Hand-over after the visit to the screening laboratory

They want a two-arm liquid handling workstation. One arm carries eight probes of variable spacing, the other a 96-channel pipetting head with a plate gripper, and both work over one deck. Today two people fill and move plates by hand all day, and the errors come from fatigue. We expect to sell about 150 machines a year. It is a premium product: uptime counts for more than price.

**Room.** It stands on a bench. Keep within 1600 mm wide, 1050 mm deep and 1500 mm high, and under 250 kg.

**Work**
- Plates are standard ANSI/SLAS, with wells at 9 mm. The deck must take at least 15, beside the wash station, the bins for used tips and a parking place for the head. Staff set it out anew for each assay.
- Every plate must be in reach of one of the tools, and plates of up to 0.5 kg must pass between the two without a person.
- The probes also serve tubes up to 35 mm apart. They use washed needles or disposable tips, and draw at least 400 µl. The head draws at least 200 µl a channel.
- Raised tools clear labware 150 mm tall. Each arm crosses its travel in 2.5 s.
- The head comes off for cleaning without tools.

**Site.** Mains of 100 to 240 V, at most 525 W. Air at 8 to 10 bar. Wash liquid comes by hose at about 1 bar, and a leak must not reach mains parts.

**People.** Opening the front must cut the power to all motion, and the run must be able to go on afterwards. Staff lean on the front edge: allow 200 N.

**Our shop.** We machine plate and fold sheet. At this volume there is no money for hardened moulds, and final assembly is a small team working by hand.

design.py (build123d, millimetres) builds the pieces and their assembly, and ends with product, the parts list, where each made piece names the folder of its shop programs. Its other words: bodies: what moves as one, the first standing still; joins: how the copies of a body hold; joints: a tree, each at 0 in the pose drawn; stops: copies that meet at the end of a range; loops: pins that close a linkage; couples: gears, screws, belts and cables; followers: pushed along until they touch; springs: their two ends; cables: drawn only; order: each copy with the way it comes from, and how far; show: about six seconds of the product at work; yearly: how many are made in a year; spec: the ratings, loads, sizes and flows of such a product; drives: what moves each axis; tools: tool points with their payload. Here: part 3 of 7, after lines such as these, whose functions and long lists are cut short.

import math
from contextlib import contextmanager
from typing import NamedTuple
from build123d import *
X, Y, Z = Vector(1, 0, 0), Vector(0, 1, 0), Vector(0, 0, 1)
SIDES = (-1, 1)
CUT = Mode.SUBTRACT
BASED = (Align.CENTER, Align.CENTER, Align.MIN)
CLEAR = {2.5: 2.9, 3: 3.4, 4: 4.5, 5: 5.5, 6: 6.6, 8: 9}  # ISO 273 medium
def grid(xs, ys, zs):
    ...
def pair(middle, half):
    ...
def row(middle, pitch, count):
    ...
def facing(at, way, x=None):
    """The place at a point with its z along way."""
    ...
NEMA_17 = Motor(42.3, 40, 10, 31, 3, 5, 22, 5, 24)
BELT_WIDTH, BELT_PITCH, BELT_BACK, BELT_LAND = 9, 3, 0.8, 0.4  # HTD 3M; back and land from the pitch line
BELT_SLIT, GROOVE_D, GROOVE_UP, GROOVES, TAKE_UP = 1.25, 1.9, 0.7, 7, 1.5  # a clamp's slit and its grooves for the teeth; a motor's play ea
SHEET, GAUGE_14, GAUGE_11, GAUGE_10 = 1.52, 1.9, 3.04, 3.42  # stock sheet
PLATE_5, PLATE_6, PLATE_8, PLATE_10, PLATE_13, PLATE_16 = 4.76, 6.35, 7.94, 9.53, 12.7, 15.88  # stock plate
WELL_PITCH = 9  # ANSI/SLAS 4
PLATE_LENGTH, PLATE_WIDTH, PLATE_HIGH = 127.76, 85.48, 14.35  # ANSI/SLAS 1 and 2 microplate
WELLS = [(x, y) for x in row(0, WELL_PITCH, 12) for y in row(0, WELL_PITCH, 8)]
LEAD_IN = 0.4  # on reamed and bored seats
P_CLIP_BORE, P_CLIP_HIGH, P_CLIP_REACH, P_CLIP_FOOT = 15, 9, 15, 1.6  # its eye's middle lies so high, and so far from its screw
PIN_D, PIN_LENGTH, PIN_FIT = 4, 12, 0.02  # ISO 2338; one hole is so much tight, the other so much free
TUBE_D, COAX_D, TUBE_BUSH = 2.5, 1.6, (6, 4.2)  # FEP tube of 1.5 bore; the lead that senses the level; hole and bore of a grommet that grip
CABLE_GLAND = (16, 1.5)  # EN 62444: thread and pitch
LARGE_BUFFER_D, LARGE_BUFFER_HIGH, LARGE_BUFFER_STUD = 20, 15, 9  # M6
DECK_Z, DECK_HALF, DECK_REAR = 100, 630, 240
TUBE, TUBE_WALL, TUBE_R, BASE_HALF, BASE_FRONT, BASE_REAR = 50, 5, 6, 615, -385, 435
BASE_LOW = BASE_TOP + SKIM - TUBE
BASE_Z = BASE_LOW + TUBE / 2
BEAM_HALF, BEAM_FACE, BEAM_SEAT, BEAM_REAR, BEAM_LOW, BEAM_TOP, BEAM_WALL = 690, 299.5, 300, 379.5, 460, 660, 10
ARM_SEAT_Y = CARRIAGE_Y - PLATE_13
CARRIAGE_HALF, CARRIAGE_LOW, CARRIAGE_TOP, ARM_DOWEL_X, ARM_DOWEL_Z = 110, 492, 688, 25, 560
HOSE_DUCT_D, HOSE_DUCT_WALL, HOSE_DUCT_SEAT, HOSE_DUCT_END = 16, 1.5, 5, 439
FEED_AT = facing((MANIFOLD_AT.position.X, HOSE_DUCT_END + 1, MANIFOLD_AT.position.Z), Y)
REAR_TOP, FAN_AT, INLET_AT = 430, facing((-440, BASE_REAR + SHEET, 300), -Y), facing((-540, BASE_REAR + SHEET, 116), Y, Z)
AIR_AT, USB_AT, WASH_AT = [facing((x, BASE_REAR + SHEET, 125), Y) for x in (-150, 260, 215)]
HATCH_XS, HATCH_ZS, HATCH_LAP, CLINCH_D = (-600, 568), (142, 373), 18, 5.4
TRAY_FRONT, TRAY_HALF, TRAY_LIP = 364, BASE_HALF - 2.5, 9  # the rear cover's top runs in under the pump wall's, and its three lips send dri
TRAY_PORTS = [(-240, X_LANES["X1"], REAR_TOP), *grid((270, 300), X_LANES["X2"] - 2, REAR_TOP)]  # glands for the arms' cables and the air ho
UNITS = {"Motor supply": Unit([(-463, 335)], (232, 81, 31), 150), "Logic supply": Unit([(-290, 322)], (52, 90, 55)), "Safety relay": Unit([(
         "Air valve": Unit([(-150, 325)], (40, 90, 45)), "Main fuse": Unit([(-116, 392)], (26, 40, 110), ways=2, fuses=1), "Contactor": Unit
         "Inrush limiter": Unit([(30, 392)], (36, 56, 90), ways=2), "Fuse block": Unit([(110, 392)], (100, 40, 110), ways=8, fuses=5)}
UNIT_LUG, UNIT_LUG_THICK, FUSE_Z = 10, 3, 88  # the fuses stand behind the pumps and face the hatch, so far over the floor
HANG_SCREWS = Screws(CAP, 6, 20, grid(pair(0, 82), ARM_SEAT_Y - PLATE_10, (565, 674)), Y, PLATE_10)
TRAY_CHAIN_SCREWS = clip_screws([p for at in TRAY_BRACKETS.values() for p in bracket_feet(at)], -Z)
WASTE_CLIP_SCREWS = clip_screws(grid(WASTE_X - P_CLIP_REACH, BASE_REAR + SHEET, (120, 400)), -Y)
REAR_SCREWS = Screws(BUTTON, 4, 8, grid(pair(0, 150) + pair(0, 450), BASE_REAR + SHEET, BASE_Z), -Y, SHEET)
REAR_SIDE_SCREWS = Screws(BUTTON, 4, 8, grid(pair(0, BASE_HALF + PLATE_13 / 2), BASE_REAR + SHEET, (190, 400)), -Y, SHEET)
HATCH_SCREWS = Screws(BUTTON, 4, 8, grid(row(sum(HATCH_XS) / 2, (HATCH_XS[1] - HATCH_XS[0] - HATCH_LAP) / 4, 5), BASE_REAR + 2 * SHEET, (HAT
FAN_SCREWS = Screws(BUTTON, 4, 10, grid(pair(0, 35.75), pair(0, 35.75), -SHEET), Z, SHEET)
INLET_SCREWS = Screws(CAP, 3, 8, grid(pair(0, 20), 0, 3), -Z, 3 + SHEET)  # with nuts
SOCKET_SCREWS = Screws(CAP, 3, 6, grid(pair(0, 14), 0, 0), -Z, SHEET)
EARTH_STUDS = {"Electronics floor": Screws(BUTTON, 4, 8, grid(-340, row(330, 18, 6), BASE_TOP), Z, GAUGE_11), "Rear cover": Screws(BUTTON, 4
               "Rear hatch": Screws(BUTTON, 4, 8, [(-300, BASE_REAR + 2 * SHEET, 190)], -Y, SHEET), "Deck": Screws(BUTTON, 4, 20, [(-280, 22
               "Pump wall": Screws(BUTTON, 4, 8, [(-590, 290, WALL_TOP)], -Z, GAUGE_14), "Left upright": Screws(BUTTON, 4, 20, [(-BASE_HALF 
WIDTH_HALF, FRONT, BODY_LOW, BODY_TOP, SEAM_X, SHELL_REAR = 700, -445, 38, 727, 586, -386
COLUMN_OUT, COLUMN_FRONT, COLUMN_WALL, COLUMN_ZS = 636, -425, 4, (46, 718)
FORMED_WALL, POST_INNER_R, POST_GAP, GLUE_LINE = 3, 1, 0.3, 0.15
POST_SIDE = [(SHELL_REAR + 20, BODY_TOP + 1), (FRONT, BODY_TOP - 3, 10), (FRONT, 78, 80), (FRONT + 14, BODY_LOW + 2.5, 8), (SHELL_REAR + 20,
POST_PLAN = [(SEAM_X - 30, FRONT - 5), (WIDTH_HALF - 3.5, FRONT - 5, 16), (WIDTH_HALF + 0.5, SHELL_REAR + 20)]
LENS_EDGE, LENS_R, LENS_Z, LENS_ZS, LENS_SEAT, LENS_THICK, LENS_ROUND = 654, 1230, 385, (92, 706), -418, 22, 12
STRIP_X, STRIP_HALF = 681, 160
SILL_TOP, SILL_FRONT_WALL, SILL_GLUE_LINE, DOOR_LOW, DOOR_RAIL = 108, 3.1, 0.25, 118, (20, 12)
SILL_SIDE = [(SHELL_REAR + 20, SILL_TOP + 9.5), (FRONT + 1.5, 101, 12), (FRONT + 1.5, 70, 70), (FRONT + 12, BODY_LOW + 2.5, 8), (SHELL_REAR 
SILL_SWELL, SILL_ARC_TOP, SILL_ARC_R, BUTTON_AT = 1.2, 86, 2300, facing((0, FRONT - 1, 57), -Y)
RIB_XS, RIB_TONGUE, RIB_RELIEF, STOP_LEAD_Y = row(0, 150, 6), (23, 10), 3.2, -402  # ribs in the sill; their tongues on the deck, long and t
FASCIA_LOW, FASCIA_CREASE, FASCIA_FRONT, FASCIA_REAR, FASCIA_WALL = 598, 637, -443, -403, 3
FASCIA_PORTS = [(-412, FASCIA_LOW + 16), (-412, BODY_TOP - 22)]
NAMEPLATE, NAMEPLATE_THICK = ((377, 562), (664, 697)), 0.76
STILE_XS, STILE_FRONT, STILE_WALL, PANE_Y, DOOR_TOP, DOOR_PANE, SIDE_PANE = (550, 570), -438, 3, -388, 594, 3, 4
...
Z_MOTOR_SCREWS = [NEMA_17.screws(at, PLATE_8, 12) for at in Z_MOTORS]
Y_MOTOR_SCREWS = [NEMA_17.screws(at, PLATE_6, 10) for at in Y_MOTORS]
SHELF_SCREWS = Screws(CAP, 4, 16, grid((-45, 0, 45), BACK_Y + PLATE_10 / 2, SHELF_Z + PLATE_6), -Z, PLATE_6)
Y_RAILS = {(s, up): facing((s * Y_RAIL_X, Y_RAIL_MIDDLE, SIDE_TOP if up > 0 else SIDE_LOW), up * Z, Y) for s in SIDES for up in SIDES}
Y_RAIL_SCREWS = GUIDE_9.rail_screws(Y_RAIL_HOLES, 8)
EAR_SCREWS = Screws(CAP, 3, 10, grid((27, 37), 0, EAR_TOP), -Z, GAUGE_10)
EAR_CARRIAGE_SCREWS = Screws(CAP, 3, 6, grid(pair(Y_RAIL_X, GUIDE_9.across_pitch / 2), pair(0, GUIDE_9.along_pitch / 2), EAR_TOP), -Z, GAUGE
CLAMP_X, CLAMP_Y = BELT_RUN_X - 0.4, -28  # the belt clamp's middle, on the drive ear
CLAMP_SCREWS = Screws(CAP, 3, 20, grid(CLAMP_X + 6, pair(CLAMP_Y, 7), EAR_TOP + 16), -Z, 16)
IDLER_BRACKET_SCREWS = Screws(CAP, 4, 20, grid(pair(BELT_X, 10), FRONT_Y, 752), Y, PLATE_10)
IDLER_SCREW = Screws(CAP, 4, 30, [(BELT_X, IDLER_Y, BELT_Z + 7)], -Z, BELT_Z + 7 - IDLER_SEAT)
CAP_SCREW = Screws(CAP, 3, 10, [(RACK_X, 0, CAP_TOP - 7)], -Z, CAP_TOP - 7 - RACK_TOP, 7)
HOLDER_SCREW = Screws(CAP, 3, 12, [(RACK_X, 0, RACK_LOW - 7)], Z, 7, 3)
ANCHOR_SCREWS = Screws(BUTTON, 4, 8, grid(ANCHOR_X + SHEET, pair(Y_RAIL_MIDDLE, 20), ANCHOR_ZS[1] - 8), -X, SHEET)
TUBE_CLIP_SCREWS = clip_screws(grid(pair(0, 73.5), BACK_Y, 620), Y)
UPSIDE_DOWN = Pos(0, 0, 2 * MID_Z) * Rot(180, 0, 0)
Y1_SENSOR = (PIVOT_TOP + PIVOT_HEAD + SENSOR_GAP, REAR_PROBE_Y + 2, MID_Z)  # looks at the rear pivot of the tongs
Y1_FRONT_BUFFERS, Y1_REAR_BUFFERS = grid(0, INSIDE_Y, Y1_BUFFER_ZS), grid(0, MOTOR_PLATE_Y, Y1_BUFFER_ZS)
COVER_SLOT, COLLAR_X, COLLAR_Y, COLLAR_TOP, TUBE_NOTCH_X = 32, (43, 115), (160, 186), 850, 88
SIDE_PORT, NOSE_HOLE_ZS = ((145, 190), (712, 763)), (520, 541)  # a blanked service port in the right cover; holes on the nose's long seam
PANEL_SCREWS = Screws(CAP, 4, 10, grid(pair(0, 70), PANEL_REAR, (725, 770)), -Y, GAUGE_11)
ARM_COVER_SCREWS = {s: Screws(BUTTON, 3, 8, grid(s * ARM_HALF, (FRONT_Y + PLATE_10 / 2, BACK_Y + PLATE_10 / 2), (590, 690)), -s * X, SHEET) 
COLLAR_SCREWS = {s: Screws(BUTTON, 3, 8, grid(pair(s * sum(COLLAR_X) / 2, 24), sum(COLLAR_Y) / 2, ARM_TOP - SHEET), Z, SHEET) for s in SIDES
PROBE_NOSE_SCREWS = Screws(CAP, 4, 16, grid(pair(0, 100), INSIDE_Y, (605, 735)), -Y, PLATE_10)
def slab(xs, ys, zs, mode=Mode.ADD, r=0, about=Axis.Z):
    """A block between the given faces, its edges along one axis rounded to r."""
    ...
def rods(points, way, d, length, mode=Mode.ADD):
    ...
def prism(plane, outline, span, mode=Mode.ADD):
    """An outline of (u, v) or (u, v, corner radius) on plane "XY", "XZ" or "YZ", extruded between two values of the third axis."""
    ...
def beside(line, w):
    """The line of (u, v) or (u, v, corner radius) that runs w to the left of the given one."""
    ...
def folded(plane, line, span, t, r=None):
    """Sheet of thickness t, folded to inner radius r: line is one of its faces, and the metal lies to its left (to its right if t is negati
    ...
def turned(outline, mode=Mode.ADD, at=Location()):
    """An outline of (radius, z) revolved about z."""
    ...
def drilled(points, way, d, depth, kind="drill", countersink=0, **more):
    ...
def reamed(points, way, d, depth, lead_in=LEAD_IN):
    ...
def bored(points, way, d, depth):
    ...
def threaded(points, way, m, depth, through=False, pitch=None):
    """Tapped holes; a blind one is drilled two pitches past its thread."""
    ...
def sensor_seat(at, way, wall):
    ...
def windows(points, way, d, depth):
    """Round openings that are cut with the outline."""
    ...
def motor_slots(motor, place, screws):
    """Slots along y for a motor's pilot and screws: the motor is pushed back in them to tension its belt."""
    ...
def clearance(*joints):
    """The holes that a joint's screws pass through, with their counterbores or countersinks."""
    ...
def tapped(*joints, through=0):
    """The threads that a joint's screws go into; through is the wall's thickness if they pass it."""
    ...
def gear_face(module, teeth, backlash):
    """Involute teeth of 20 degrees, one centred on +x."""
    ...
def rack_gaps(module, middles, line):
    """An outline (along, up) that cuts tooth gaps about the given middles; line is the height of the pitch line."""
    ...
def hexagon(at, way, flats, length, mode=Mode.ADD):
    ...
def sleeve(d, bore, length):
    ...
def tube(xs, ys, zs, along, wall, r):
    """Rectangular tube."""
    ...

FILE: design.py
def make_rear_cover():
    """Its top is the tray that roofs the bay; the corners between its lips are sealed."""
    ys, lip = (BASE_REAR, BASE_REAR + SHEET), REAR_TOP + TRAY_LIP
    with BuildPart() as part:
        folded("YZ", [(ys[1], BASE_LOW + 12), (ys[1], REAR_TOP), (TRAY_FRONT, REAR_TOP), (TRAY_FRONT, lip)], pair(0, TRAY_HALF - SHEET - 0.5), SHEET)
        folded("XZ", [(-TRAY_HALF, lip), (-TRAY_HALF, REAR_TOP), (TRAY_HALF, REAR_TOP), (TRAY_HALF, lip)], (TRAY_FRONT + SHEET + 0.5, BASE_REAR - SHEET - 0.5), -SHEET)
        slab(pair(0, BASE_HALF + PLATE_13), ys, (BASE_LOW + 12, REAR_TOP - 6))
        slab((HATCH_XS[0] + HATCH_LAP, HATCH_XS[1] - HATCH_LAP), ys, (HATCH_ZS[0] + HATCH_LAP, HATCH_ZS[1] - HATCH_LAP), CUT, 8, Axis.Y)
        windows([(x, ys[1], z) for x, _, z in HATCH_SCREWS.at], -Y, CLINCH_D, SHEET)
        windows(TRAY_PORTS, -Z, CABLE_GLAND[0] + 0.3, SHEET)
        for screws in (TRAY_CHAIN_SCREWS, WASTE_CLIP_SCREWS):
            windows(screws.at, screws.way, CLEAR[4], P_CLIP_FOOT + SHEET)
        slab(pair(INLET_AT.position.X, 23.75), ys, pair(INLET_AT.position.Z, 13.75), CUT)  # IEC 60320 C14
        windows([at.position for at in (USB_AT, AIR_AT, WASH_AT)], -Y, 16, SHEET)
        windows([FEED_AT.position], -Y, HOSE_DUCT_D + 1, FEED_AT.position.Y - BASE_REAR)
        clearance(REAR_SCREWS, REAR_SIDE_SCREWS, EARTH_STUDS["Rear cover"], *[SOCKET_SCREWS.seen_from(at.inverse()) for at in (USB_AT, AIR_AT, WASH_AT)])
        drilled([INLET_AT.position + Z * x for x, _, _ in INLET_SCREWS.at], -Y, CLEAR[3], SHEET)
    return part.part

def make_rear_hatch():
    """Opens the whole bay, for fuses, supplies, controller and the pumps' plugs, and leaves chains, inlets and tubes as they are; it carries the fan"""
    ys = (BASE_REAR + SHEET, BASE_REAR + 2 * SHEET)
    with BuildPart() as part:
        slab(HATCH_XS, ys, HATCH_ZS, r=4, about=Axis.Y)
        for x in row(250, 110, 4):
            for z in row(285, 14, 8):
                slab(pair(x, 45), ys, pair(z, 2.5), CUT, 2.4, Axis.Y)
        for z in row(FAN_AT.position.Z, 9, 7):
            slab(pair(FAN_AT.position.X, 29), ys, pair(z, 2.5), CUT, 2.4, Axis.Y)
        clearance(HATCH_SCREWS, EARTH_STUDS["Rear hatch"], FAN_SCREWS.seen_from(FAN_AT.inverse()))
    return part.part


def floor_unit(name):
    """A bought case with a row of terminals, the caps of its fuses on its rear face, and lugs that are screwed down from above."""
    unit = UNITS[name]
    w, d, h = unit.size
    with BuildPart() as part:
        slab(pair(0, w / 2), pair(0, d / 2), (0, h), r=2)
        slab(pair(0, unit.pitch / 2 + 8), pair(0, d / 2 + UNIT_LUG), (0, UNIT_LUG_THICK), r=2)
        slab(pair(0, w / 2 - 4), (d / 2 - 14, d / 2), (h - 12, h), CUT)
        rods(unit.terminals, -Z, 6, 3)
        if unit.fuses:
            rods(grid(row(0, 18, unit.fuses), d / 2, FUSE_Z), Y, 12, 1.5)
        windows(unit.screws.at, -Z, CLEAR[4], UNIT_LUG_THICK)
    return part.part


def make_fan():
    with BuildPart() as part:
        slab(pair(0, 40), pair(0, 40), (0, 25), r=4)
        turned([(17, 0), (38, 0), (38, 25), (17, 25)], CUT)
        for k in range(7):
            add(Rot(0, 0, 360 * k / 7) * Pos(27, 0, 12.5) * Rot(40, 0, 0) * Solid.make_box(24, 20, 1, Plane((-12, -10, -0.5))))
        rods([(x, y, 0) for x, y, _ in FAN_SCREWS.at], Z, 4, 10, CUT)
    return part.part


def make_mains_inlet():
    with BuildPart() as part:
        slab(pair(0, 25), pair(0, 25.75), (0, 3), r=6)
        slab(pair(0, 13.5), pair(0, 23.5), (-24, 0))
        slab(pair(0, 12), (-22, -5), (-14, 3), CUT, 2)
        slab(pair(0, 9), (8, 20), (3, 6), r=1)  # rocker
        rods(grid((-7, 7), -15, -14) + [(0, -11, -14)], Z, 2.5, 13)
        rods(INLET_SCREWS.at, -Z, 3.4, 3, CUT)
    return part.part


def panel_socket(bore):
    with BuildPart() as part:
        slab(pair(0, 18), pair(0, 9), (-SHEET - 6, -SHEET), r=4)
        rods([(0, 0, 0)], -Z, 15.5, 26)
        rods([(0, 0, 0)], -Z, bore, 14, CUT)
        rods([(x, y, -SHEET) for x, y, _ in SOCKET_SCREWS.at], -Z, 3, 6, CUT)
    return part.part


# ---------------------------------------------------------------- enclosure
def column(s):
    with BuildPart() as part:
        tube(sorted((s * SEAM_X, s * COLUMN_OUT)), (COLUMN_FRONT, BASE_FRONT), COLUMN_ZS, Axis.Z, COLUMN_WALL, 1)
        clearance(COLUMN_SCREWS[s], FASCIA_SCREWS[s], SILL_SCREWS[s], POST_SCREWS[s], HINGE_SCREWS[s], STAY_TOP_SCREWS[s])
        tapped(RAIL_FRONT_SCREWS[s], DOOR_STOP_SCREWS[s], *([SWITCH_SCREWS] if s < 0 else []), through=COLUMN_WALL)
    return part.part


def make_left_column():
    return column(-1)


def make_right_column():
    return column(1)


def post_body(w, s=1):
    """All that lies more than w under the post's skin; it runs on past the seam and the rear edge."""
    x, r = LENS_EDGE + LENS_R, LENS_R + 4
    with BuildPart() as body:
        prism("YZ", beside(POST_SIDE, w), sorted((s * (SEAM_X - 20), s * (WIDTH_HALF + 10))))
        plan = beside(POST_PLAN, w)
        prism("XY", [(s * u, *v) for u, *v in plan + [(plan[0][0], plan[-1][1])]], (0, BODY_TOP + 20), Mode.INTERSECT)
        scoop = beside([(r + 24, FRONT - 14), (r, LENS_SEAT, 4), (r - 80, LENS_SEAT)], -w)
        face = Face(Wire.make_polygon([(s * (x - u), v, LENS_Z) for u, v, *_ in scoop + [(scoop[-1][0], scoop[0][1])]]))
        face = face.fillet_2d(scoop[1][2], [face.vertices().sort_by_distance((s * (x - scoop[1][0]), scoop[1][1], LENS_Z))[0]])
        axis = Axis((s * x, 0, LENS_Z), Y)
        revolve(face.rotate(axis, -25), axis, 50, mode=CUT)
    return body.part


def creases(body):
    """The edges where two of its faces meet at an angle."""
    sides = lambda edge: [face for face in body.faces() if edge in face.edges()]
    kinked = lambda edge, a, b=None: b and any(a.normal_at(edge @ t).get_angle(b.normal_at(edge @ t)) > 3 for t in (0.1, 0.5, 0.9))
    return [edge for edge in body.edges() if kinked(edge, *sides(edge))]


def post(s):
    hollow = post_body(FORMED_WALL, s).solid()
    with BuildPart() as part:
        add(post_body(0, s))
        add(hollow.fillet(POST_INNER_R, [e for e in creases(hollow) if (e @ 0.5).Y < SHELL_REAR + 15 and s * (e @ 0.5).X > SEAM_X]), mode=CUT)
        slab((s * (SEAM_X + POST_GAP), s * (WIDTH_HALF + 10)), (FRONT - 10, SHELL_REAR), (0, BODY_TOP + 20), Mode.INTERSECT)
        clearance(LENS_SCREWS[s])
        drilled([(s * STRIP_X, LENS_SEAT + FORMED_WALL, LENS_Z - STRIP_HALF - 6)], -Y, 5, FORMED_WALL)  # the strip's lead
    return part.part


def make_left_post():
    return post(-1)


def make_right_post():
    return post(1)


def make_post_block():
    x, _, z = POST_SCREWS[1].at[0]
    with BuildPart() as part:
        slab(pair(x, 15), (FRONT + FORMED_WALL + GLUE_LINE, COLUMN_FRONT), pair(z, 20))
        tapped(POST_SCREWS[1].only(lambda u, v, w: w == z), through=COLUMN_FRONT - FRONT - FORMED_WALL - GLUE_LINE)
    return part.part


def lens(s):
    out, front = WIDTH_HALF + 2, LENS_SEAT - LENS_THICK
    with BuildPart() as part:
        prism("XY", [(s * LENS_EDGE - s, front), (s * out, front, LENS_ROUND), (s * out, LENS_SEAT), (s * LENS_EDGE - s, LENS_SEAT)], LENS_ZS)
        rods([(s * (LENS_EDGE + LENS_R), LENS_SEAT, LENS_Z)], -Y, 2 * LENS_R, LENS_THICK, Mode.INTERSECT)
        slab(pair(s * STRIP_X, 6), (LENS_SEAT - 4, LENS_SEAT), pair(LENS_Z, STRIP_HALF + 12), CUT, 4, Axis.Y)
        tapped(LENS_SCREWS[s])
    return part.part


def make_left_lens():
    return lens(-1)


def make_right_lens():
    return lens(1)


def make_led_strip():
    with BuildPart() as part:
        slab(pair(0, 5), (-0.6, 0), pair(0, STRIP_HALF))
        for z in row(0, 32, 10):
            slab(pair(0, 2.5), (-2.2, 0), pair(z, 2.5))
    return part.part


def sill_body(w):
    """All that lies more than w under the sill's skin. Below an arc, the front stands a little proud."""
    with BuildPart() as body:
        prism("YZ", beside(SILL_SIDE, w), pair(0, SEAM_X + 20))
        with BuildPart(mode=Mode.PRIVATE) as swell:
            prism("YZ", beside([(y - SILL_SWELL, *more) for y, *more in SILL_SIDE], w), pair(0, SEAM_X + 20))
            turned([(0, 0), (SILL_ARC_R - 14, 0), (SILL_ARC_R + 286, 100), (0, 100)], Mode.INTERSECT, facing((0, FRONT - 3 + w, SILL_ARC_TOP - SILL_ARC_R), Y))
            slab(pair(0, SEAM_X + 20), (FRONT - 10, 0), (0, SILL_ARC_TOP + 6), Mode.INTERSECT)
        add(swell.part)
    return body.part


def make_sill():
    with BuildPart() as part:
        add(sill_body(0))
        add(Pos(0, SILL_FRONT_WALL - FORMED_WALL, 0) * sill_body(FORMED_WALL), mode=CUT)
        slab(pair(0, SEAM_X - 0.8), (FRONT - 10, SHELL_REAR), (0, SILL_TOP + 20), Mode.INTERSECT)
        drilled([BUTTON_AT.position], Y, 19.5, 18)
    return part.part


def make_sill_block():
    with BuildPart() as part:
        slab((SEAM_X - 30, SEAM_X), (FRONT + 1.5 + SILL_FRONT_WALL + SILL_GLUE_LINE, -390), (79, 91))
        tapped(SILL_SCREWS[1])
    return part.part


def make_sill_rib():
    """Bonded into the sill. Its back bears on the base tube and the deck's edge, and its tongue is screwed down on the deck"""
    xs, (long, thick) = pair(0, PLATE_16 / 2), RIB_TONGUE
    with BuildPart() as part:
        prism("YZ", [(y + SILL_FRONT_WALL - FORMED_WALL, *more) for y, *more in beside(SILL_SIDE, FORMED_WALL + SILL_GLUE_LINE)], xs)
        slab(xs, (FRONT, BASE_FRONT), (0, DECK_Z + thick), Mode.INTERSECT)
        slab(xs, (BASE_FRONT - 1, BASE_FRONT + long), (DECK_Z, DECK_Z + thick))
        windows([(xs[0], BASE_FRONT, DECK_Z - RIB_RELIEF)], X, 2 * RIB_RELIEF, PLATE_16)  # clears the deck's corner
        drilled([(xs[1], STOP_LEAD_Y, BASE_Z)], -X, 8, PLATE_16)  # the stop button's lead
        clearance(RIB_SCREW)
    return part.part


def make_button_bezel():
    with BuildPart() as part:
        with BuildSketch(Plane(BUTTON_AT)):
            Ellipse(27, 15)
        extrude(amount=-14)
        add(sill_body(0), mode=CUT)
        rods([BUTTON_AT.position], Y, 19, 18)
        windows([BUTTON_AT.position], Y, 16.2, 18)
    return part.part


def make_stop_button():
    """Latching, for a hole of 16; z = 0 on the panel."""
    with BuildPart() as part:
        turned([(0, -42), (7, -42), (7, -26), (8, -26), (8, 0), (13.5, 0), (13.5, 2), (12.5, 3), (0, 3)])
    return part.part


def make_stop_button_cap():
    with BuildPart() as part:
        turned([(0, 3), (11, 3), (11, 7), (9, 9), (0, 10)])
    return part.part


def fascia_section():
    """The outer line, and the hollow that the screw ports stand in."""
    outer = [(FASCIA_REAR, FASCIA_LOW, 1), (FASCIA_REAR, BODY_TOP, 1), (FASCIA_FRONT, BODY_TOP - 3, 9), (FASCIA_FRONT, FASCIA_CREASE, 20), (FASCIA_FRONT + 5, FASCIA_LOW, 4)]
    loop = [outer[-1], *outer, outer[0]]
    return outer, [(y, z, max(r, 1)) for y, z, r in beside(loop, FASCIA_WALL)[1:-1]]


def fascia_bar():
    outer, inner = fascia_section()
    with BuildPart() as bar:
        prism("YZ", outer, pair(0, SEAM_X))
        prism("YZ", inner, pair(0, SEAM_X), CUT)
        for y, z in FASCIA_PORTS:
            rods([(-SEAM_X, y, z)], X, 10, 2 * SEAM_X)
            slab(pair(0, SEAM_X), (y, FASCIA_REAR - 1), pair(z, 2))
            windows([(-SEAM_X, y, z)], X, 4.2, 2 * SEAM_X)
    return bar.part


def make_fascia():
    with BuildPart() as part:
        add(fascia_bar())
        for s in SIDES:
            threaded([(s * SEAM_X, y, z) for y, z in FASCIA_PORTS], -s * X, 5, 17, True)
    return part.part


def make_nameplate():
    with BuildPart() as part:
        slab(NAMEPLATE[0], (FASCIA_FRONT - NAMEPLATE_THICK, FASCIA_FRONT), NAMEPLATE[1], r=2, about=Axis.Y)
    return part.part


SILL_SLOPE = (SILL_SIDE[0][1] - SILL_SIDE[1][1]) / (SILL_SIDE[0][0] - SILL_SIDE[1][0])


def over_sill(y):
    return SILL_SIDE[1][1] + (y - SILL_SIDE[1][0]) * SILL_SLOPE + 4


def stile(s):
    xs = sorted(s * x for x in STILE_XS)
    with BuildPart() as part:
        tube(xs, (STILE_FRONT, PANE_Y), (90, DOOR_TOP), Axis.Z, STILE_WALL, 1)
        prism("YZ", [(y, over_sill(y)) for y in (FRONT, PANE_Y + 5)] + [(PANE_Y + 5, 80), (FRONT, 80)], xs, CUT)
        clearance(LEAF_SCREWS[s], STAY_FOOT_SCREWS[s], DOOR_CORNER_SCREWS[s])
        if s < 0:
            drilled([(x, PANE_Y, z) for x, _, z in ACTUATOR_SCREWS.at], -Y, CLEAR[3], STILE_WALL)
        tapped(DOOR_SCREWS.only(lambda x, y, z: s * x > 0), through=STILE_WALL)
    return part.part


def make_left_stile():
    return stile(-1)


def make_right_stile():
    return stile(1)


def make_door_rail():
    """Drawn at the top; turned over, it is the bottom one."""
    with BuildPart() as part:
        slab(pair(0, STILE_XS[0]), (PANE_Y - DOOR_RAIL[0], PANE_Y), (DOOR_TOP - DOOR_RAIL[1], DOOR_TOP))
        tapped(DOOR_RAIL_SCREWS, *[s.only(lambda x, y, z: z > DOOR_AXIS[1]) for s in DOOR_CORNER_SCREWS.values()])
    return part.part


def pane_holes(thick, *joints):
    """A millimetre over the screws, so that the pane can grow with the warmth."""
    for s in joints:
        drilled(s.at, s.way, s.m + 1, thick)


def make_door_pane():
    with BuildPart() as part:
        slab(pair(0, STILE_XS[1] - 1), (PANE_Y, PANE_Y + DOOR_PANE), (DOOR_LOW, DOOR_TOP), r=3, about=Axis.Y)
        pane_holes(DOOR_PANE, DOOR_SCREWS, DOOR_RAIL_SCREWS, DOOR_RAIL_SCREWS.seen_from(DOOR_TURNED), ACTUATOR_SCREWS)
    return part.part


def hinge_case(s):
    with BuildPart() as part:
        slab((s * (STILE_XS[1] + 5.6), s * SEAM_X), (DOOR_AXIS[0] - 10, -391), pair(DOOR_AXIS[1], 10), r=6, about=Axis.X)
        rods([(s * SEAM_X, *DOOR_AXIS)], -s * X, 8.04, 11, CUT)
        rods([(s * (SEAM_X - 2), *DOOR_AXIS)], -s * X, 12.1, 4.1, CUT)
        rods([(s * SEAM_X, y, z) for _, y, z in HINGE_SCREWS[s].at], -s * X, 4, 11, CUT)
    return part.part


def hinge_leaf(s):
    with BuildPart() as part:
        slab((s * STILE_XS[1], s * (STILE_XS[1] + 5.4)), (DOOR_AXIS[0] - 8, DOOR_AXIS[0] + 10), (538, DOOR_AXIS[1] + 8), r=6, about=Axis.X)
        rods([(s * STILE_XS[1], *DOOR_AXIS)], s * X, 8, 15)
        rods([(s * (SEAM_X - 2.05), *DOOR_AXIS)], -s * X, 12, 4)
        rods([(s * STILE_XS[1], y, z) for _, y, z in LEAF_SCREWS[s].at], s * X, 4, 5.4, CUT)
    return part.part


def make_door_switch():
    with BuildPart() as part:
        slab((-628, -STILE_XS[0] - 2), (BASE_FRONT, BASE_FRONT + 12), (148, 172), r=3, about=Axis.Y)
        slab((-SEAM_X, -STILE_XS[0]), (BASE_FRONT, BASE_FRONT + 2), (148, 172), CUT)  # the door doesn't touch it
        rods(SWITCH_SCREWS.at, -Y, 4.5, 12, CUT)
    return part.part


def make_door_actuator():
    """The switch's coded magnet, inside the left stile."""
    wall = PANE_Y - STILE_WALL
    with BuildPart() as part:
        slab(pair(ACTUATOR_SCREWS.at[0][0], 6), (wall - 8, wall), (136, 184), r=3, about=Axis.Y)
        rods([(x, wall, z) for x, _, z in ACTUATOR_SCREWS.at], -Y, 3, 7, CUT)
    return part.part


def make_door_stop():
    """Drawn on the right; turned over, it is the left one."""
    with BuildPart() as part:
        slab(DOOR_STOP_XS, (BASE_FRONT, BASE_FRONT + GAUGE_11), pair(DOOR_STOP_Z, 20), r=4, about=Axis.Y)
        clearance(DOOR_STOP_SCREWS[1])
    return part.part


def make_stay_pin():
    """Hangs from z = 0, where its screw draws it to the wall."""
    with BuildPart() as part:
        turned([(0, 0), *STAY_PIN, (0, STAY_PIN[-1][1])])
        threaded([(0, 0, 0)], -Z, 4, STAY_PIN_THREAD)
    return part.part


def stay_eye(z):
    rods([(-STAY_EYE / 2, 0, z)], X, STAY_EYE_D + 4, STAY_EYE)
    rods([(-STAY_EYE, 0, z)], X, STAY_EYE_D, 2 * STAY_EYE, CUT)


def make_stay_cylinder():
    """A gas spring along z, from the eye on the column."""
    with BuildPart() as part:
        turned([(0, 3), (3, 3), (3, 12), (6, 14), (6, 150), (2.03, 150), (2.03, 140), (5, 140), (5, 34), (0, 34)])
        stay_eye(0)
    return part.part


def make_stay_rod():
    piston = 34 - STAY_STROKE[0]
    with BuildPart() as part:
        turned([(0, piston), (4.97, piston), (4.97, 140 - STAY_STROKE[1]), (2, 140 - STAY_STROKE[1]), (2, STAY_SHUT - 12), (3, STAY_SHUT - 12), (3, STAY_SHUT - 3), (0, STAY_SHUT - 3)])
        stay_eye(STAY_SHUT)
    return part.part


def side_rail(s):
    x = RIM_OUT - GAUGE_11
    with BuildPart() as part:
        folded("XY", [(s * 598, BASE_FRONT + GAUGE_11), (s * x, BASE_FRONT + GAUGE_11), (s * x, BEAM_FACE), (s * 686, BEAM_FACE)], SIDE_RAIL_ZS, -s * GAUGE_11)
        clearance(RAIL_FRONT_SCREWS[s], RAIL_REAR_SCREWS[s])
        tapped(PANE_TOP_SCREWS[s], through=GAUGE_11)
    return part.part


def make_left_side_rail():
    return side_rail(-1)


def make_right_side_rail():
    return side_rail(1)


def make_buffer():
    with BuildPart() as part:
        turned([(0, -6), (2, -6), (2, 0), (6, 0), (5, 8), (0, 8)])
    return part.part


def make_large_buffer():
    with BuildPart() as part:
        rods([(0, 0, 0)], Z, LARGE_BUFFER_D, LARGE_BUFFER_HIGH)
        rods([(0, 0, 0)], -Z, 6, LARGE_BUFFER_STUD)
    return part.part


def make_deck_rim():
    with BuildPart() as part:
        slab((DECK_HALF, RIM_OUT), (BASE_FRONT + 1, DECK_REAR), RIM_ZS)
        drilled([(RIM_OUT, y, z) for _, y, z in PANE_LOW_SCREWS[1].at], -X, CLEAR[4], RIM_OUT - DECK_HALF)
    return part.part


def make_side_pane():
    with BuildPart() as part:
        slab((RIM_OUT, RIM_OUT + SIDE_PANE), (BASE_FRONT + 8, BEAM_FACE - 9), (RIM_ZS[0], SIDE_RAIL_ZS[1]), r=4, about=Axis.X)
        pane_holes(SIDE_PANE, PANE_TOP_SCREWS[1], PANE_LOW_SCREWS[1])
    return part.part


# ---------------------------------------------------------------- deck furniture and labware
def make_plate_tile():
    (w, d, r), edge = TILE_WINDOW, NEST_Z + NEST_WALL
    with BuildPart() as part:
        slab(pair(0, TILE[0] / 2), pair(0, TILE[1] / 2), (0, TILE_HIGH), r=4)
        slab(*[pair(0, size / 2) for size in NEST], (NEST_Z, edge), CUT)
        with BuildSketch(Plane.XY.offset(edge)):
            Rectangle(*NEST)
        with BuildSketch(Plane.XY.offset(TILE_HIGH)):
            Rectangle(*[size + 2 * (TILE_HIGH - edge) * math.tan(math.radians(NEST_LEAD_IN)) for size in NEST])
        loft(ruled=True, mode=CUT)
        drilled(grid(*[pair(0, size / 2) for size in NEST], TILE_HIGH), -Z, NEST_RELIEF, TILE_HIGH - NEST_Z, "counterbore")
        slab(pair(0, w / 2), pair(0, d / 2), (0, NEST_Z), CUT, r)
        clearance(TILE_SCREWS)
        reamed(TILE_PEGS, -Z, 6 - PIN_FIT, TILE_HIGH)
        tapped(*[CLIP_SCREW.seen_from(Pos(-x, -CLIP_Y, 0)) for x in CLIP_XS])
    return part.part


def make_tile_clip():
    with BuildPart() as part:
        half = [(17, 4), (17, 16), (8, 16, 2), (8, 38, 1)]
        prism("XZ", half + [(-u, *v) for u, *v in half[::-1]], (-GAUGE_10, 0))
        clearance(CLIP_SCREW)
    return part.part


def make_microplate():
    with BuildPart() as part:
        slab(pair(0, PLATE_LENGTH / 2), pair(0, PLATE_WIDTH / 2), (0, 2.4), r=3.2)
        slab(pair(0, PLATE_LENGTH / 2 - 1.5), pair(0, PLATE_WIDTH / 2 - 1.5), (0, PLATE_HIGH), r=2)
        rods([(x, y, PLATE_HIGH) for x, y in WELLS], -Z, 6.8, 11, CUT)
    return part.part


def make_trough():
    """Along y, on two feet."""
    vee = lambda w: [(-19 + w, 48), (-15 + w, w, 13 - w), (15 - w, w, 13 - w), (19 - w, 48)]
    with BuildPart() as part:
        prism("XZ", vee(0), pair(0, 51))
        slab(pair(0, 20), pair(0, 53), (46, 48), r=2)
        for y in pair(0, 49):
            slab(pair(0, 10), pair(y, 2), (0, 4))
        prism("XZ", vee(1.2), pair(0, 49.8), CUT)
    return part.part


def tray_window(z, t=GAUGE_14):
    slab(*[pair(0, size / 2 + TRAY_PLAY) for size in TRAY_BOSS], (z - t, z), CUT, 3)


def tip_stand(high, openings):
    d, t, foot = STAND_DEEP, GAUGE_14, STAND_FOOT_Y + 8
    with BuildPart() as part:
        folded("YZ", [(-foot, 0), (-d + t, 0), (-d + t, high - t), (d - t, high - t), (d - t, 0), (foot, 0)], pair(0, TILE[0] / 2), t)
        tray_window(high)
        for xs, zs in openings:
            slab(xs, pair(0, d), zs, CUT, 3, Axis.Y)
        clearance(STAND_SCREWS)
        reamed(STAND_PEGS, -Z, 6 - PIN_FIT, t, 0)
    return part.part


def make_tall_tip_stand():
    return tip_stand(TALL_STAND, [(pair(x, 4), (14, 88)) for x in pair(0, 36)])


def make_low_tip_stand():
    return tip_stand(LOW_STAND, [(pair(0, 42), (22, 56))])


def make_head_dock():
    """The released head stands on it by its stripper, with the nozzles in the window"""
    d, high, t = DOCK_DEEP, DOCK_HIGH, GAUGE_11
    with BuildPart() as part:
        folded("YZ", [(-d - 24, 0), (-d + t, 0), (-d + t, high - t), (d - t, high - t), (d - t, 0), (d + 24, 0)], pair(0, STAND_HALF + 3), t)
        tray_window(high, t)
        clearance(HEAD_DOCK_SCREWS)
        reamed(HEAD_DOCK_PINS.at, Z, PIN_D + 0.1, t, 0)
        reamed(DOCK_PEGS, -Z, DOCK_PEG_SEAT, t, 0.2)
        sensor_seat((*DOCK_SENSOR[:2], high), -Z, t)
    return part.part


def make_dock_peg():
    """Its cone catches a head that comes down 3.5 off, before the nozzles reach the dock, and its shank holds it to 0.1"""
    with BuildPart() as part:
        turned([(0, DOCK_PEG[0][1]), *DOCK_PEG, (0, DOCK_PEG[-1][1])])
    return part.part


def make_stand_peg():
    """Pressed into a stand's foot from above; its head lies on the foot, so that it leaves the deck with the stand"""
    end = -GAUGE_14 - PEG_OUT
    with BuildPart() as part:
        turned([(0, end), (2.5, end), (3, end + 0.5), (3, 0), (4.5, 0), (4.5, 2), (0, 2)])
    return part.part


def make_tip_frame():
    w, high, t = STAND_HALF + 5, FRAME_STAND, GAUGE_14
    with BuildPart() as part:
        folded("XZ", [(-w - 20, 0), (-w + t, 0), (-w + t, high - t), (w - t, high - t), (w - t, 0), (w + 20, 0)], pair(0, STAND_DEEP), t)
        tray_window(high)
        slab(pair(0, w), pair(0, 38), (14, high - 20), CUT, 6, Axis.X)
        clearance(FRAME_SCREWS)
        reamed(FRAME_PEGS, -Z, 6 - PIN_FIT, t, 0)
    return part.part


def make_tip_tray():
    """A tray with its 96 tips, drawn as one"""
    tip = Solid.revolve(Face(Wire.make_polygon([(r, 0, z) for r, z in [(0, -45), (0.6, -45), (2.7, -2), (2.9, 2), (2.9, 20.5), (3.5, 20.5), (3.5, 22), (2.5, 22), (2.5, 12), (0, 12)]])), 360, Axis.Z)
    with BuildPart() as part:
        slab(pair(0, PLATE_LENGTH / 2), pair(0, PLATE_WIDTH / 2), (0, 10), r=3.2)
        slab(*[pair(0, size / 2) for size in TRAY_BOSS], (-3, 0), r=3)
        with Locations(*WELLS):
            add(tip)
    return part.part


def make_tip_comb():
    """The probes' tips are hooked under its slots and stripped."""
    with BuildPart() as part:
        folded("XZ", [(-42, 0), (-14, 0), (-14, COMB_HIGH), (40, COMB_HIGH)], pair(0, 42), GAUGE_11)
        for y in row(0, WELL_PITCH, PROBES):
            slab((18, 45), pair(y, 2.8), pair(COMB_HIGH, 5), CUT, 2.7)
        clearance(COMB_SCREWS)
    return part.part


def make_tip_bin():
    """Hangs by its rim, and is lifted out to be emptied."""
    w, d, deep = BIN
    with BuildPart() as part:
        slab(pair(0, w / 2), pair(0, d / 2), (-deep, 0), r=9)
        slab(pair(0, w / 2 + BIN_RIM), pair(0, d / 2 + BIN_RIM), (0, 2), r=9 + BIN_RIM)
        slab(pair(0, w / 2 - 1.5), pair(0, d / 2 - 1.5), (1.5 - deep, 2), CUT, 7.5)
    return part.part


def make_wash_bowl():
    """Each probe dispenses into a narrow well, so that the water rises round it and runs over into the trough: a shallow one for the needle, a deep one for adapter and stem too."""
    (w, d, h), (edge, down) = BOWL_SIZE, BOWL_LEDGE
    with BuildPart() as part:
        slab(pair(0, w / 2), pair(0, d / 2), (0, h), r=5)
        slab(pair(0, w / 2 - 4), pair(0, d / 2 - 4), (h - down, h), CUT, 9)
        slab((edge, w / 2 - 4), pair(0, d / 2 - 4), (h - 55, h), CUT, 9)
        for x, bore, deep in (SHALLOW_WELL, DEEP_WELL):
            drilled(grid(x, row(0, WELL_PITCH, PROBES), h - down), -Z, bore, deep, countersink=bore + 2 * LEAD_IN)
        drilled([(0, 0, 0)], Z, 8.5, h - 55)  # drain
        threaded([(0, 0, 0)], Z, 10, 22.3)
        drilled([(18, -d / 2, 22)], Y, 12, 12)
        tapped(BOWL_SCREWS)
    return part.part

def make_reservoir():
    with BuildPart() as part:
        slab(pair(0, PLATE_WIDTH / 2 - 1.5), pair(0, PLATE_LENGTH / 2 - 1.5), (0, 66), r=6)
        slab(pair(0, PLATE_WIDTH / 2), pair(0, PLATE_LENGTH / 2), (63, 66), r=7)
        slab(pair(0, PLATE_WIDTH / 2 - 3), pair(0, PLATE_LENGTH / 2 - 3), (1.5, 66), CUT, 4.5)
    return part.part


# ---------------------------------------------------------------- probe arm
def make_probe_back_plate():
    with BuildPart() as part:
        slab(pair(0, ARM_HALF - SHEET), (BACK_Y, ARM_SEAT_Y), (540, SHELF_Z))
        slab(pair(0, 36), (BACK_Y, ARM_SEAT_Y), (700, 770), CUT, 8, Axis.Y)  # cable way
        clearance(HANG_SCREWS, SIDE_BACK_SCREWS)
        reamed(grid(pair(0, ARM_DOWEL_X), ARM_SEAT_Y, ARM_DOWEL_Z), -Y, 6.02, PLATE_10)
        tapped(PANEL_SCREWS, TUBE_CLIP_SCREWS, through=PLATE_10)
        tapped(SHELF_SCREWS, *[s.only(lambda x, y, z: y > 0) for s in ARM_COVER_SCREWS.values()])
    return part.part


def make_probe_side_plate():
    """Drawn on the right; turned over, it is the left one."""
    right = lambda x, y, z: x > 0
    with BuildPart() as part:
        slab((SIDE_X, SIDE_X + PLATE_10), (INSIDE_Y, BACK_Y), (SIDE_LOW, SIDE_TOP))
        for y in row(Y_RAIL_MIDDLE, 160, 3):
            slab((SIDE_X, SIDE_X + PLATE_10), pair(y, 65), pair(MID_Z, 48), CUT, 16, Axis.X)
        slab((SIDE_X, SIDE_X + PLATE_10), (205, 232), pair(MID_Z, 56), CUT, 10, Axis.X)  # for the motors' leads
        clearance(MOTOR_PLATE_SCREWS[1])
        sensor_seat((SIDE_X, *Y1_SENSOR[1:]), X, PLATE_10)
        threaded([(SIDE_X + PLATE_10, y, high) for _, y, z in ANCHOR_SCREWS.at for high in (z, 2 * MID_Z - z)], -X, 4, PLATE_10, True)
        tapped(SIDE_BACK_SCREWS.only(right), SIDE_FRONT_SCREWS.only(right), *[Y_RAIL_SCREWS.seen_from(Y_RAILS[1, up].inverse()) for up in SIDES])
    return part.part


def make_probe_front_plate():
    shafts = grid(pair(0, SHAFT_X), FRONT_Y, SHAFT_ZS)
    with BuildPart() as part:
        slab(pair(0, ARM_HALF - SHEET), (FRONT_Y, INSIDE_Y), (570, 770))
        for s in SIDES:
            slab((s * 66, s * 92), (FRONT_Y, INSIDE_Y), (615, 725), CUT, 10, Axis.Y)
        bored(shafts, Y, SHAFT_BEARING_D - 0.02, SHAFT_BEARING_WIDE + 2)
        drilled(shafts, Y, 17, PLATE_10)
        threaded(Y1_FRONT_BUFFERS, -Y, 6, PLATE_10, True)
        clearance(SIDE_FRONT_SCREWS, IDLER_BRACKET_SCREWS, IDLER_BRACKET_SCREWS.seen_from(Pos(2 * BELT_X, 0, 0)), PROBE_NOSE_SCREWS)
        tapped(*[s.only(lambda x, y, z: y < 0) for s in ARM_COVER_SCREWS.values()])
    return part.part


def make_z_motor_plate():
    with BuildPart() as part:
        slab(pair(0, SIDE_X), (MOTOR_PLATE_Y, Z_MOTOR_Y), pair(MID_Z, 90))
        bored([at.position for at in Z_MOTORS], -Y, NEMA_17.pilot + 0.1, PLATE_8)
        clearance(*Z_MOTOR_SCREWS)
        threaded(Y1_REAR_BUFFERS, Y, 4, PLATE_8, True)
        tapped(*MOTOR_PLATE_SCREWS)
    return part.part


def make_motor_shelf():
    with BuildPart() as part:
        slab(pair(0, 106), (SHELF_FRONT, ARM_SEAT_Y), (SHELF_Z, SHELF_Z + PLATE_6), r=4)
        for at, screws in zip(Y_MOTORS, Y_MOTOR_SCREWS):
            motor_slots(NEMA_17, at, screws)
        slab(pair(0, 50), (200, 240), (SHELF_Z, SHELF_Z + PLATE_6), CUT, 8)  # cable way
        clearance(SHELF_SCREWS)
    return part.part


def make_idler_bracket():
    with BuildPart() as part:
        slab(pair(BELT_X, 15), (INSIDE_Y, IDLER_Y + 8), (IDLER_SEAT - 10, IDLER_SEAT))
        tapped(IDLER_BRACKET_SCREWS)
        tapped(IDLER_SCREW, through=10)
    return part.part


def make_channel_block():
    """Carries the bushes of one rack and its rod, and the pinion's bearings in one of four bores. Closed up, the blocks touch, and so stand at the wells' pitch."""
    w, low, top, land = BLOCK_WAIST, BLOCK_LOW, BLOCK_TOP, BLOCK_LAND + 2
    half = [(PIVOT_X, MID_Z + 6), (w, MID_Z + 9, 3), (w, top - BLOCK_LAND, 3), (BLOCK_REACH, top - BLOCK_LAND), (BLOCK_REACH, top), (WEB_XS[0], top), (WEB_XS[0], MID_Z + 6, 3), (-PIVOT_X, MID_Z + 6)]
    with BuildPart() as part:
        prism("XZ", half + [(u, 2 * MID_Z - v, *r) for u, v, *r in half[::-1]], pair(0, BLOCK_HALF))
        for s in SIDES:
            for x, thick in ((BLOCK_STEP_X, WELL_PITCH / 2), (WEB_XS[1], WEB_HALF)):
                slab((-PIVOT_X, x), (s * thick, s * BLOCK_HALF), (low, top), CUT)
        slab((WEB_XS[1], -WEB_XS[1]), pair(0, BLOCK_HALF), (low + land, top - land), CUT, 4, Axis.Y)
        bored(grid(SHAFT_X, BLOCK_HALF, SHAFT_ZS), -Y, PINION_BEARING[1] - 0.01, 2 * BLOCK_HALF)
        for z, way in ((top, -Z), (low, Z)):
            drilled([(RACK_X, 0, z)], way, RACK_D + 2 * BUSH_WALL - 0.2, top - MID_Z)
            reamed([(RACK_X, 0, z)], way, RACK_D + 2 * BUSH_WALL, BUSH_LENGTH + 1)
            reamed([(0, 0, z)], way, ROD_D + 2 * BUSH_WALL, land)
        drilled([(WEB_XS[0], 0, DRAG_Z)], X, DRAG_PAD[0] + 0.1, -WEB_XS[0] - ROD_D / 2)
        threaded([(WEB_XS[0], 0, DRAG_Z)], X, 4, 11.2)
        tapped(EAR_SCREWS, EAR_SCREWS.seen_from(UPSIDE_DOWN))
        for s in SIDES:
            seat = [(s * PIVOT_X, 0, MID_Z)]
            reamed(seat, -s * X, LINK_BEARING[0], PIVOT_SEAT, 0.2)
            rods(seat, -s * X, LINK_BEARING[0] - 0.2, PIVOT_SEAT + 0.5, CUT)
            threaded(seat, -s * X, 2, PIVOT_SEAT + PIVOT_THREAD + 0.7)
    return part.part


def guide_bush(d):
    return sleeve(d + 2 * BUSH_WALL + 0.04, d + 0.05, BUSH_LENGTH)


def make_drag_pad():
    """Drags on the guide rod with some 4 N, so that the probe's 2.4 N stay up when the power is off"""
    with BuildPart() as part:
        rods([(0, 0, 0)], Z, *DRAG_PAD)
    return part.part


def make_tube_anchor():
    """Holds four probes' tubes and leads. From here to its probe each pair hangs in a loop of 390, which takes up Y and Z by bending alone, to R33 at the least, and stays outside the row of probes.
    Drawn on the right; turned about, it is the left one."""
    knee, top = ANCHOR_ZS
    toe = Vector(ANCHOR_X, 0, knee) + ANCHOR_WAY.cross(Y) * ANCHOR_FOOT
    with BuildPart() as part:
        folded("XZ", [(ANCHOR_X, top), (ANCHOR_X, knee), (toe.X, toe.Z)], pair(Y_RAIL_MIDDLE, ANCHOR_HALF), SHEET)
        windows(ANCHOR_EYES, -ANCHOR_WAY, TUBE_BUSH[0], SHEET)
        clearance(ANCHOR_SCREWS)
    return part.part


def make_spring_plunger():
    """Its pin, at z = 0, presses the drag pad on the guide rod, and follows it as it wears."""
    with BuildPart() as part:
        turned([(0, 0), (0.6, 0.15), (0.9, 0.4), (1.6, 0.4), (2, 0.8), (2, 9.4), (0, 9.4)])
        hexagon((0, 0, 9.4), -Z, 2, 1.6, CUT)
    return part.part


def make_channel_ear():
    with BuildPart() as part:
        slab((22, 66.5), pair(0, 8.75), (BLOCK_TOP, EAR_TOP), r=2)
        clearance(EAR_SCREWS, EAR_CARRIAGE_SCREWS)
    return part.part


def make_drive_ear():
    with BuildPart() as part:
        prism("XY", [(22, -8.75, 2), (68, -8.75, 2), (68, CLAMP_Y - 12, 2), (CLAMP_X + 11, CLAMP_Y - 12, 2), (CLAMP_X + 11, -8.75, 4), (70, 8.75, 4), (22, 8.75, 2)], (BLOCK_TOP, EAR_TOP))
        clearance(EAR_SCREWS, EAR_CARRIAGE_SCREWS)
        tapped(CLAMP_SCREWS, through=GAUGE_10)
    return part.part


def make_belt_clamp():
    """Seven of the belt's teeth lie in its grooves; the ear shuts the slit."""
    top = BELT_Z + BELT_WIDTH / 2
    with BuildPart() as part:
        slab((CLAMP_X - 4.5, CLAMP_X + 9.5), pair(CLAMP_Y, 12), (EAR_TOP, EAR_TOP + 16))
        drilled(grid(BELT_RUN_X + GROOVE_UP, row(CLAMP_Y, BELT_PITCH, GROOVES), EAR_TOP), Z, GROOVE_D, top - EAR_TOP)
        slab((BELT_RUN_X - BELT_BACK, BELT_RUN_X - BELT_BACK + BELT_SLIT), pair(CLAMP_Y, 12), (EAR_TOP, top), CUT)
        clearance(CLAMP_SCREWS)
    return part.part


def span_link(pin=(), bearing=()):
    """A link of the lazy tongs, about its pivot, with z = 0 toward the other layer. A ball bearing sits at the pivot and at its front end, and a pin at its rear end."""
    ends = [0, *pin, *bearing]
    with BuildPart() as part:
        with BuildSketch():
            SlotCenterPoint(((min(ends) + max(ends)) / 2, 0), (max(ends), 0), LINK_WIDTH)
        extrude(amount=GAUGE_14)
        reamed(grid([0, *bearing], 0, GAUGE_14), -Z, LINK_BEARING[1] - 0.01, GAUGE_14, 0.2)
        if pin:
            reamed(grid(pin, 0, GAUGE_14), -Z, LINK_BEARING[0], GAUGE_14, 0)
    return part.part


def make_span_link():
    return span_link([LINK_ARM], [-LINK_ARM])


def make_end_link():
    return span_link(pin=[LINK_ARM])


def make_rear_link():
    return span_link(bearing=[-LINK_ARM])


def make_link_pin():
    """Pressed into one link up to its collar at z = 0, and into the bearing of the next; the collar keeps the two apart. No pivot of the tongs has more than 0.005 of play."""
    (seat, collar, journal), end = (d / 2 for d in LINK_PIN), -LINK_GAP - LINK_BEARING[2]
    with BuildPart() as part:
        turned([(0, GAUGE_14), (seat - 0.2, GAUGE_14), (seat, GAUGE_14 - 0.2), (seat, 0), (collar, 0), (collar, -LINK_GAP), (journal, -LINK_GAP), (journal, end + 0.2), (journal - 0.2, end), (0, end)])
    return part.part


def make_link_pivot():
    """Its head bears on z = 0."""
    r, end = LINK_BEARING[0] / 2, -PIVOT_SHOULDER - PIVOT_THREAD
    with BuildPart() as part:
        turned([(0, end), (1, end), (1, -PIVOT_SHOULDER), (r, -PIVOT_SHOULDER), (r, 0), (2.5, 0), (2.5, PIVOT_HEAD), (0, PIVOT_HEAD)])
        hexagon((0, 0, PIVOT_HEAD), -Z, 2, 1.3, CUT)
    return part.part


def make_z_pinion():
    """Runs on its hubs in two ball bearings; the square shaft slides through it and only turns it."""
    r, (shoulder, half) = PINION_HUB / 2, PINION_SHOULDER
    hub = [(shoulder / 2, half), (r, half), (r, PINION_END - 0.2), (r - 0.2, PINION_END), (PINION_MOUTH / 2, PINION_END), (0, PINION_END - PINION_MOUTH / 2)]
    with BuildPart() as part:
        extrude(gear_face(Z_MODULE, Z_TEETH, Z_BACKLASH), amount=Z_FACE / 2, both=True)
        turned([(u, -z) for u, z in hub[::-1]] + hub)
        Box(SQUARE + SQUARE_PLAY, SQUARE + SQUARE_PLAY, 2 * PINION_END, mode=CUT)
    return part.part


def make_square_shaft():
    """Its chamfered end finds the pinion and the coupling."""
    with BuildPart() as part:
        Box(SQUARE, SQUARE, SHAFT_REAR - SHAFT_FRONT, align=BASED)
        chamfer(part.faces().sort_by(Axis.Z)[0].edges(), SHAFT_POINT)
    return part.part


def make_shaft_journal():
    """Pressed onto the square shaft's front end; its collar bears on the inner ring."""
    r, (collar, thick) = JOURNAL_D / 2, JOURNAL_COLLAR
    with BuildPart() as part:
        turned([(0, -thick), (collar / 2, -thick), (collar / 2, 0), (r, 0), (r, SHAFT_BEARING_WIDE - 0.3), (r - 0.3, SHAFT_BEARING_WIDE), (0, SHAFT_BEARING_WIDE)])
        Box(SQUARE - 0.04, SQUARE - 0.04, 2 * SHAFT_BEARING_WIDE, mode=CUT)
    return part.part


def make_shaft_coupling():
    with BuildPart() as part:
        rods([(0, 0, -12)], Z, 14, 24)
        Box(SQUARE, SQUARE, 12, align=BASED, mode=CUT)
        rods([(0, 0, 0)], -Z, NEMA_17.d, 12, CUT)
        slab((NEMA_17.d / 2 - 0.5, 3), pair(0, 2), (-12, 0))
    return part.part


def make_shaft_bearing_outer():
    with BuildPart() as part:
        r, b = SHAFT_BEARING_D / 2, SHAFT_BEARING_WIDE
        turned([(6.7, 0), (r - 0.3, 0), (r, 0.3), (r, b - 0.3), (r - 0.3, b), (6.7, b)])
    return part.part


def make_shaft_bearing_inner():
    with BuildPart() as part:
        add(sleeve(12.9, SHAFT_BEARING_BORE, SHAFT_BEARING_WIDE))
    return part.part


def make_z_rack():
    long, deep = STOP_FLAT
    with BuildPart() as part:
        rods([(RACK_X, 0, RACK_LOW)], Z, RACK_D, RACK_TOP - RACK_LOW)
        tapped(CAP_SCREW, HOLDER_SCREW)
        for x in pair(RACK_X, RACK_D / 2):
            slab(pair(x, deep), pair(0, RACK_D), pair(STOP_PIN_Z, long / 2), CUT)
        reamed([(RACK_X + RACK_D / 2 - deep, 0, STOP_PIN_Z)], -X, STOP_PIN[0] - PIN_FIT, RACK_D - 2 * deep, 0)
        prism("XZ", [(x, z) for z, x in rack_gaps(Z_MODULE, RACK_GAPS, RACK_LINE)], pair(0, RACK_D), CUT)
    return part.part


def make_guide_rod():
    """Shorter than the rack, so that cap and holder always seat on the rack."""
    with BuildPart() as part:
        rods([(0, 0, RACK_LOW)], Z, ROD_D, RACK_TOP - RACK_LOW - 0.6)
    return part.part


def make_rack_cap():
    low = RACK_TOP - 8
    with BuildPart() as part:
        prism("XZ", [(-5, low), (RACK_X + 8, low, 3), (RACK_X + 8, CAP_TOP, 4), (RACK_X - 7, CAP_TOP, 3), (RACK_X - 11, CAP_TOP - 7, 3), (-5, CAP_TOP - 7, 2)], pair(0, HOLDER_HALF))
        drilled([(RACK_X, 0, low)], Z, RACK_D + 0.1, 8, "counterbore")
        drilled([(0, 0, low)], Z, ROD_D + 0.1, 8, "counterbore")
        clearance(CAP_SCREW)
    return part.part


def make_probe_holder():
    """Insulates the probe from its rack, and stays dry: in its window the tube is pushed straight onto the needle, so the liquid meets only FEP and the needle's bore."""
    xs, (sill, lintel) = HOLDER_WINDOW
    with BuildPart() as part:
        prism("XZ", [(PORT_X, HOLDER_LOW, 2), (7, HOLDER_LOW, 2), (10, RACK_LOW - 10, 4), (RACK_X + 6, RACK_LOW - 10), (RACK_X + 6, HOLDER_TOP), (PORT_X, HOLDER_TOP, 3)], pair(0, HOLDER_HALF))
        slab(xs, pair(0, HOLDER_HALF), (sill, lintel), CUT, 2, Axis.Y)
        drilled([(RACK_X, 0, HOLDER_TOP)], -Z, RACK_D + 0.1, HOLDER_TOP - RACK_LOW, "counterbore")
        drilled([(0, 0, HOLDER_TOP)], -Z, ROD_D + 0.1, HOLDER_TOP - RACK_LOW, "counterbore")
        drilled([(0, 0, HOLDER_LOW)], Z, 5.2, STEM_THREAD[0] - HOLDER_LOW, "counterbore")
        threaded([(0, 0, HOLDER_LOW)], Z, 5, sill + 0.3 - HOLDER_LOW, True)
        drilled([(COAX_X, 0, HOLDER_LOW)], Z, 2.2, sill - HOLDER_LOW)
        drilled([(PORT_X, 0, PORT_Z)], X, TUBE_BUSH[0], xs[0] - PORT_X)
        clearance(HOLDER_SCREW)
    return part.part


def make_probe_stem():
    """Screws into the holder, so that a bent probe is changed with the arm left whole."""
    r, floor = SOCKET_D / 2, STEM_LOW + SOCKET_DEEP
    socket = [(r + 0.2, STEM_LOW), (r, STEM_LOW + 0.2), (r, floor), (r - 0.1, floor), (r - 0.1, floor + 1), (STEM_BORE / 2, floor + 1.55)]
    with BuildPart() as part:
        turned(STEM_NOSE + [(STEM_D / 2, STEM_LOW)] + socket + [(STEM_BORE / 2, STEM_NOSE[0][1])])
    return part.part


def make_tip_adapter():
    """Two ring ribs, 0.04 over the bore, seal in a disposable tip's thin collar; z = 0 at the lower end."""
    with BuildPart() as part:
        turned(ADAPTER_OUTSIDE + ADAPTER_BORE)
    return part.part


def make_needle():
    with BuildPart() as part:
        turned([(0.5, TIP_Z), (NEEDLE_D / 2, TIP_Z), (NEEDLE_D / 2, NEEDLE_TOP), (0.5, NEEDLE_TOP)])
    return part.part


def make_idler_axle():
    with BuildPart() as part:
        turned([(2.1, IDLER_SEAT - BELT_Z), (4.5, IDLER_SEAT - BELT_Z), (4.5, -6.25), (3, -6.25), (3, 6.25), (4.5, 6.25), (4.5, 7), (2.1, 7)])
    return part.part


def probe_cover(s):
    with BuildPart() as part:
        folded("XZ", [(s * COVER_SLOT, ARM_LOW), (s * ARM_HALF, ARM_LOW), (s * ARM_HALF, ARM_TOP), (s * COVER_SLOT, ARM_TOP)], (FRONT_Y, ARM_SEAT_Y - 0.3), s * SHEET, 3)
        slab((0, s * ARM_HALF), (COLLAR_Y[1], ARM_SEAT_Y), (ARM_TOP - 8, ARM_TOP), CUT)
        slab((0, s * TUBE_NOTCH_X), pair(Y_RAIL_MIDDLE, ANCHOR_HALF + 4), (ARM_LOW, ARM_LOW + SHEET), CUT, 6)  # the probes' tubes hang through here
        clearance(ARM_COVER_SCREWS[s], COLLAR_SCREWS[s])
        if s > 0:
            slab((ARM_HALF - SHEET, ARM_HALF), *SIDE_PORT, CUT, 3, Axis.X)
    return part.part


def make_port_blank():
    with BuildPart() as part:
        slab((ARM_HALF - 2 * SHEET, ARM_HALF - SHEET), *[(a - 6, b + 6) for a, b in SIDE_PORT], r=3, about=Axis.X)
    return part.part


def make_left_probe_cover():
    return probe_cover(-1)


def make_right_probe_cover():
    return probe_cover(1)


def nose_body(xs, zs, rear, w):
    """All that lies more than w under a nose's skin: bowed from top to bottom, with a degree of draft."""
    with BuildPart() as body:
        with BuildSketch(Plane.XZ.offset(-rear)):
            with Locations((sum(xs) / 2, sum(zs) / 2)):
                RectangleRounded(xs[1] - xs[0] - 2 * w, zs[1] - zs[0] - 2 * w, 7 - w)
        extrude(amount=rear - NOSE_Y + 1, taper=1)
        r = ((zs[1] - zs[0]) ** 2 / 4 + NOSE_BOW ** 2) / (2 * NOSE_BOW)
        with Locations(facing((xs[0] - 1, NOSE_Y + r, sum(zs) / 2), X)):
            Cylinder(r - w, xs[1] - xs[0] + 2, align=BASED, mode=Mode.INTERSECT)
        fillet(body.faces().sort_by(Axis.Y)[0].edges(), 5 - w)
    return body.part


def nose(xs, zs, rear, screws, seams=()):
    """An arm's end cover: a shell with a boss for each screw's insert."""
    feet = insert_spots(screws)
    with BuildPart() as part:
        add(nose_body(xs, zs, rear, 0))
        add(nose_body(xs, zs, rear, NOSE_WALL), mode=CUT)
        for p in feet:
            high = rear - NOSE_Y - NOSE_WALL / 2 - NOSE_BOW * ((2 * p.Z - sum(zs)) / (zs[1] - zs[0])) ** 2
            with Locations(facing(p, -Y)):
                Cone(4.2, 4.2 + high * math.tan(math.radians(0.7)), high, align=BASED)
                Cone(2.5, 2.1, high - NOSE_WALL / 2, align=BASED, mode=CUT)
        windows(feet, -Y, 5, 8)
        for x, low, high in seams:
            slab(pair(x, 0.6), (NOSE_Y, NOSE_Y + NOSE_BOW + 1), (zs[0] + low, zs[0] + high), CUT)
        if seams:
            windows(grid(seams[0][0], NOSE_Y, NOSE_HOLE_ZS), Y, 4, NOSE_BOW + NOSE_WALL + 1)
    return part.part


def make_nose_insert():
    with BuildPart() as part:
        turned([(2, -8), (2.5, -8), (2.5, 0), (2, 0)])
    return part.part
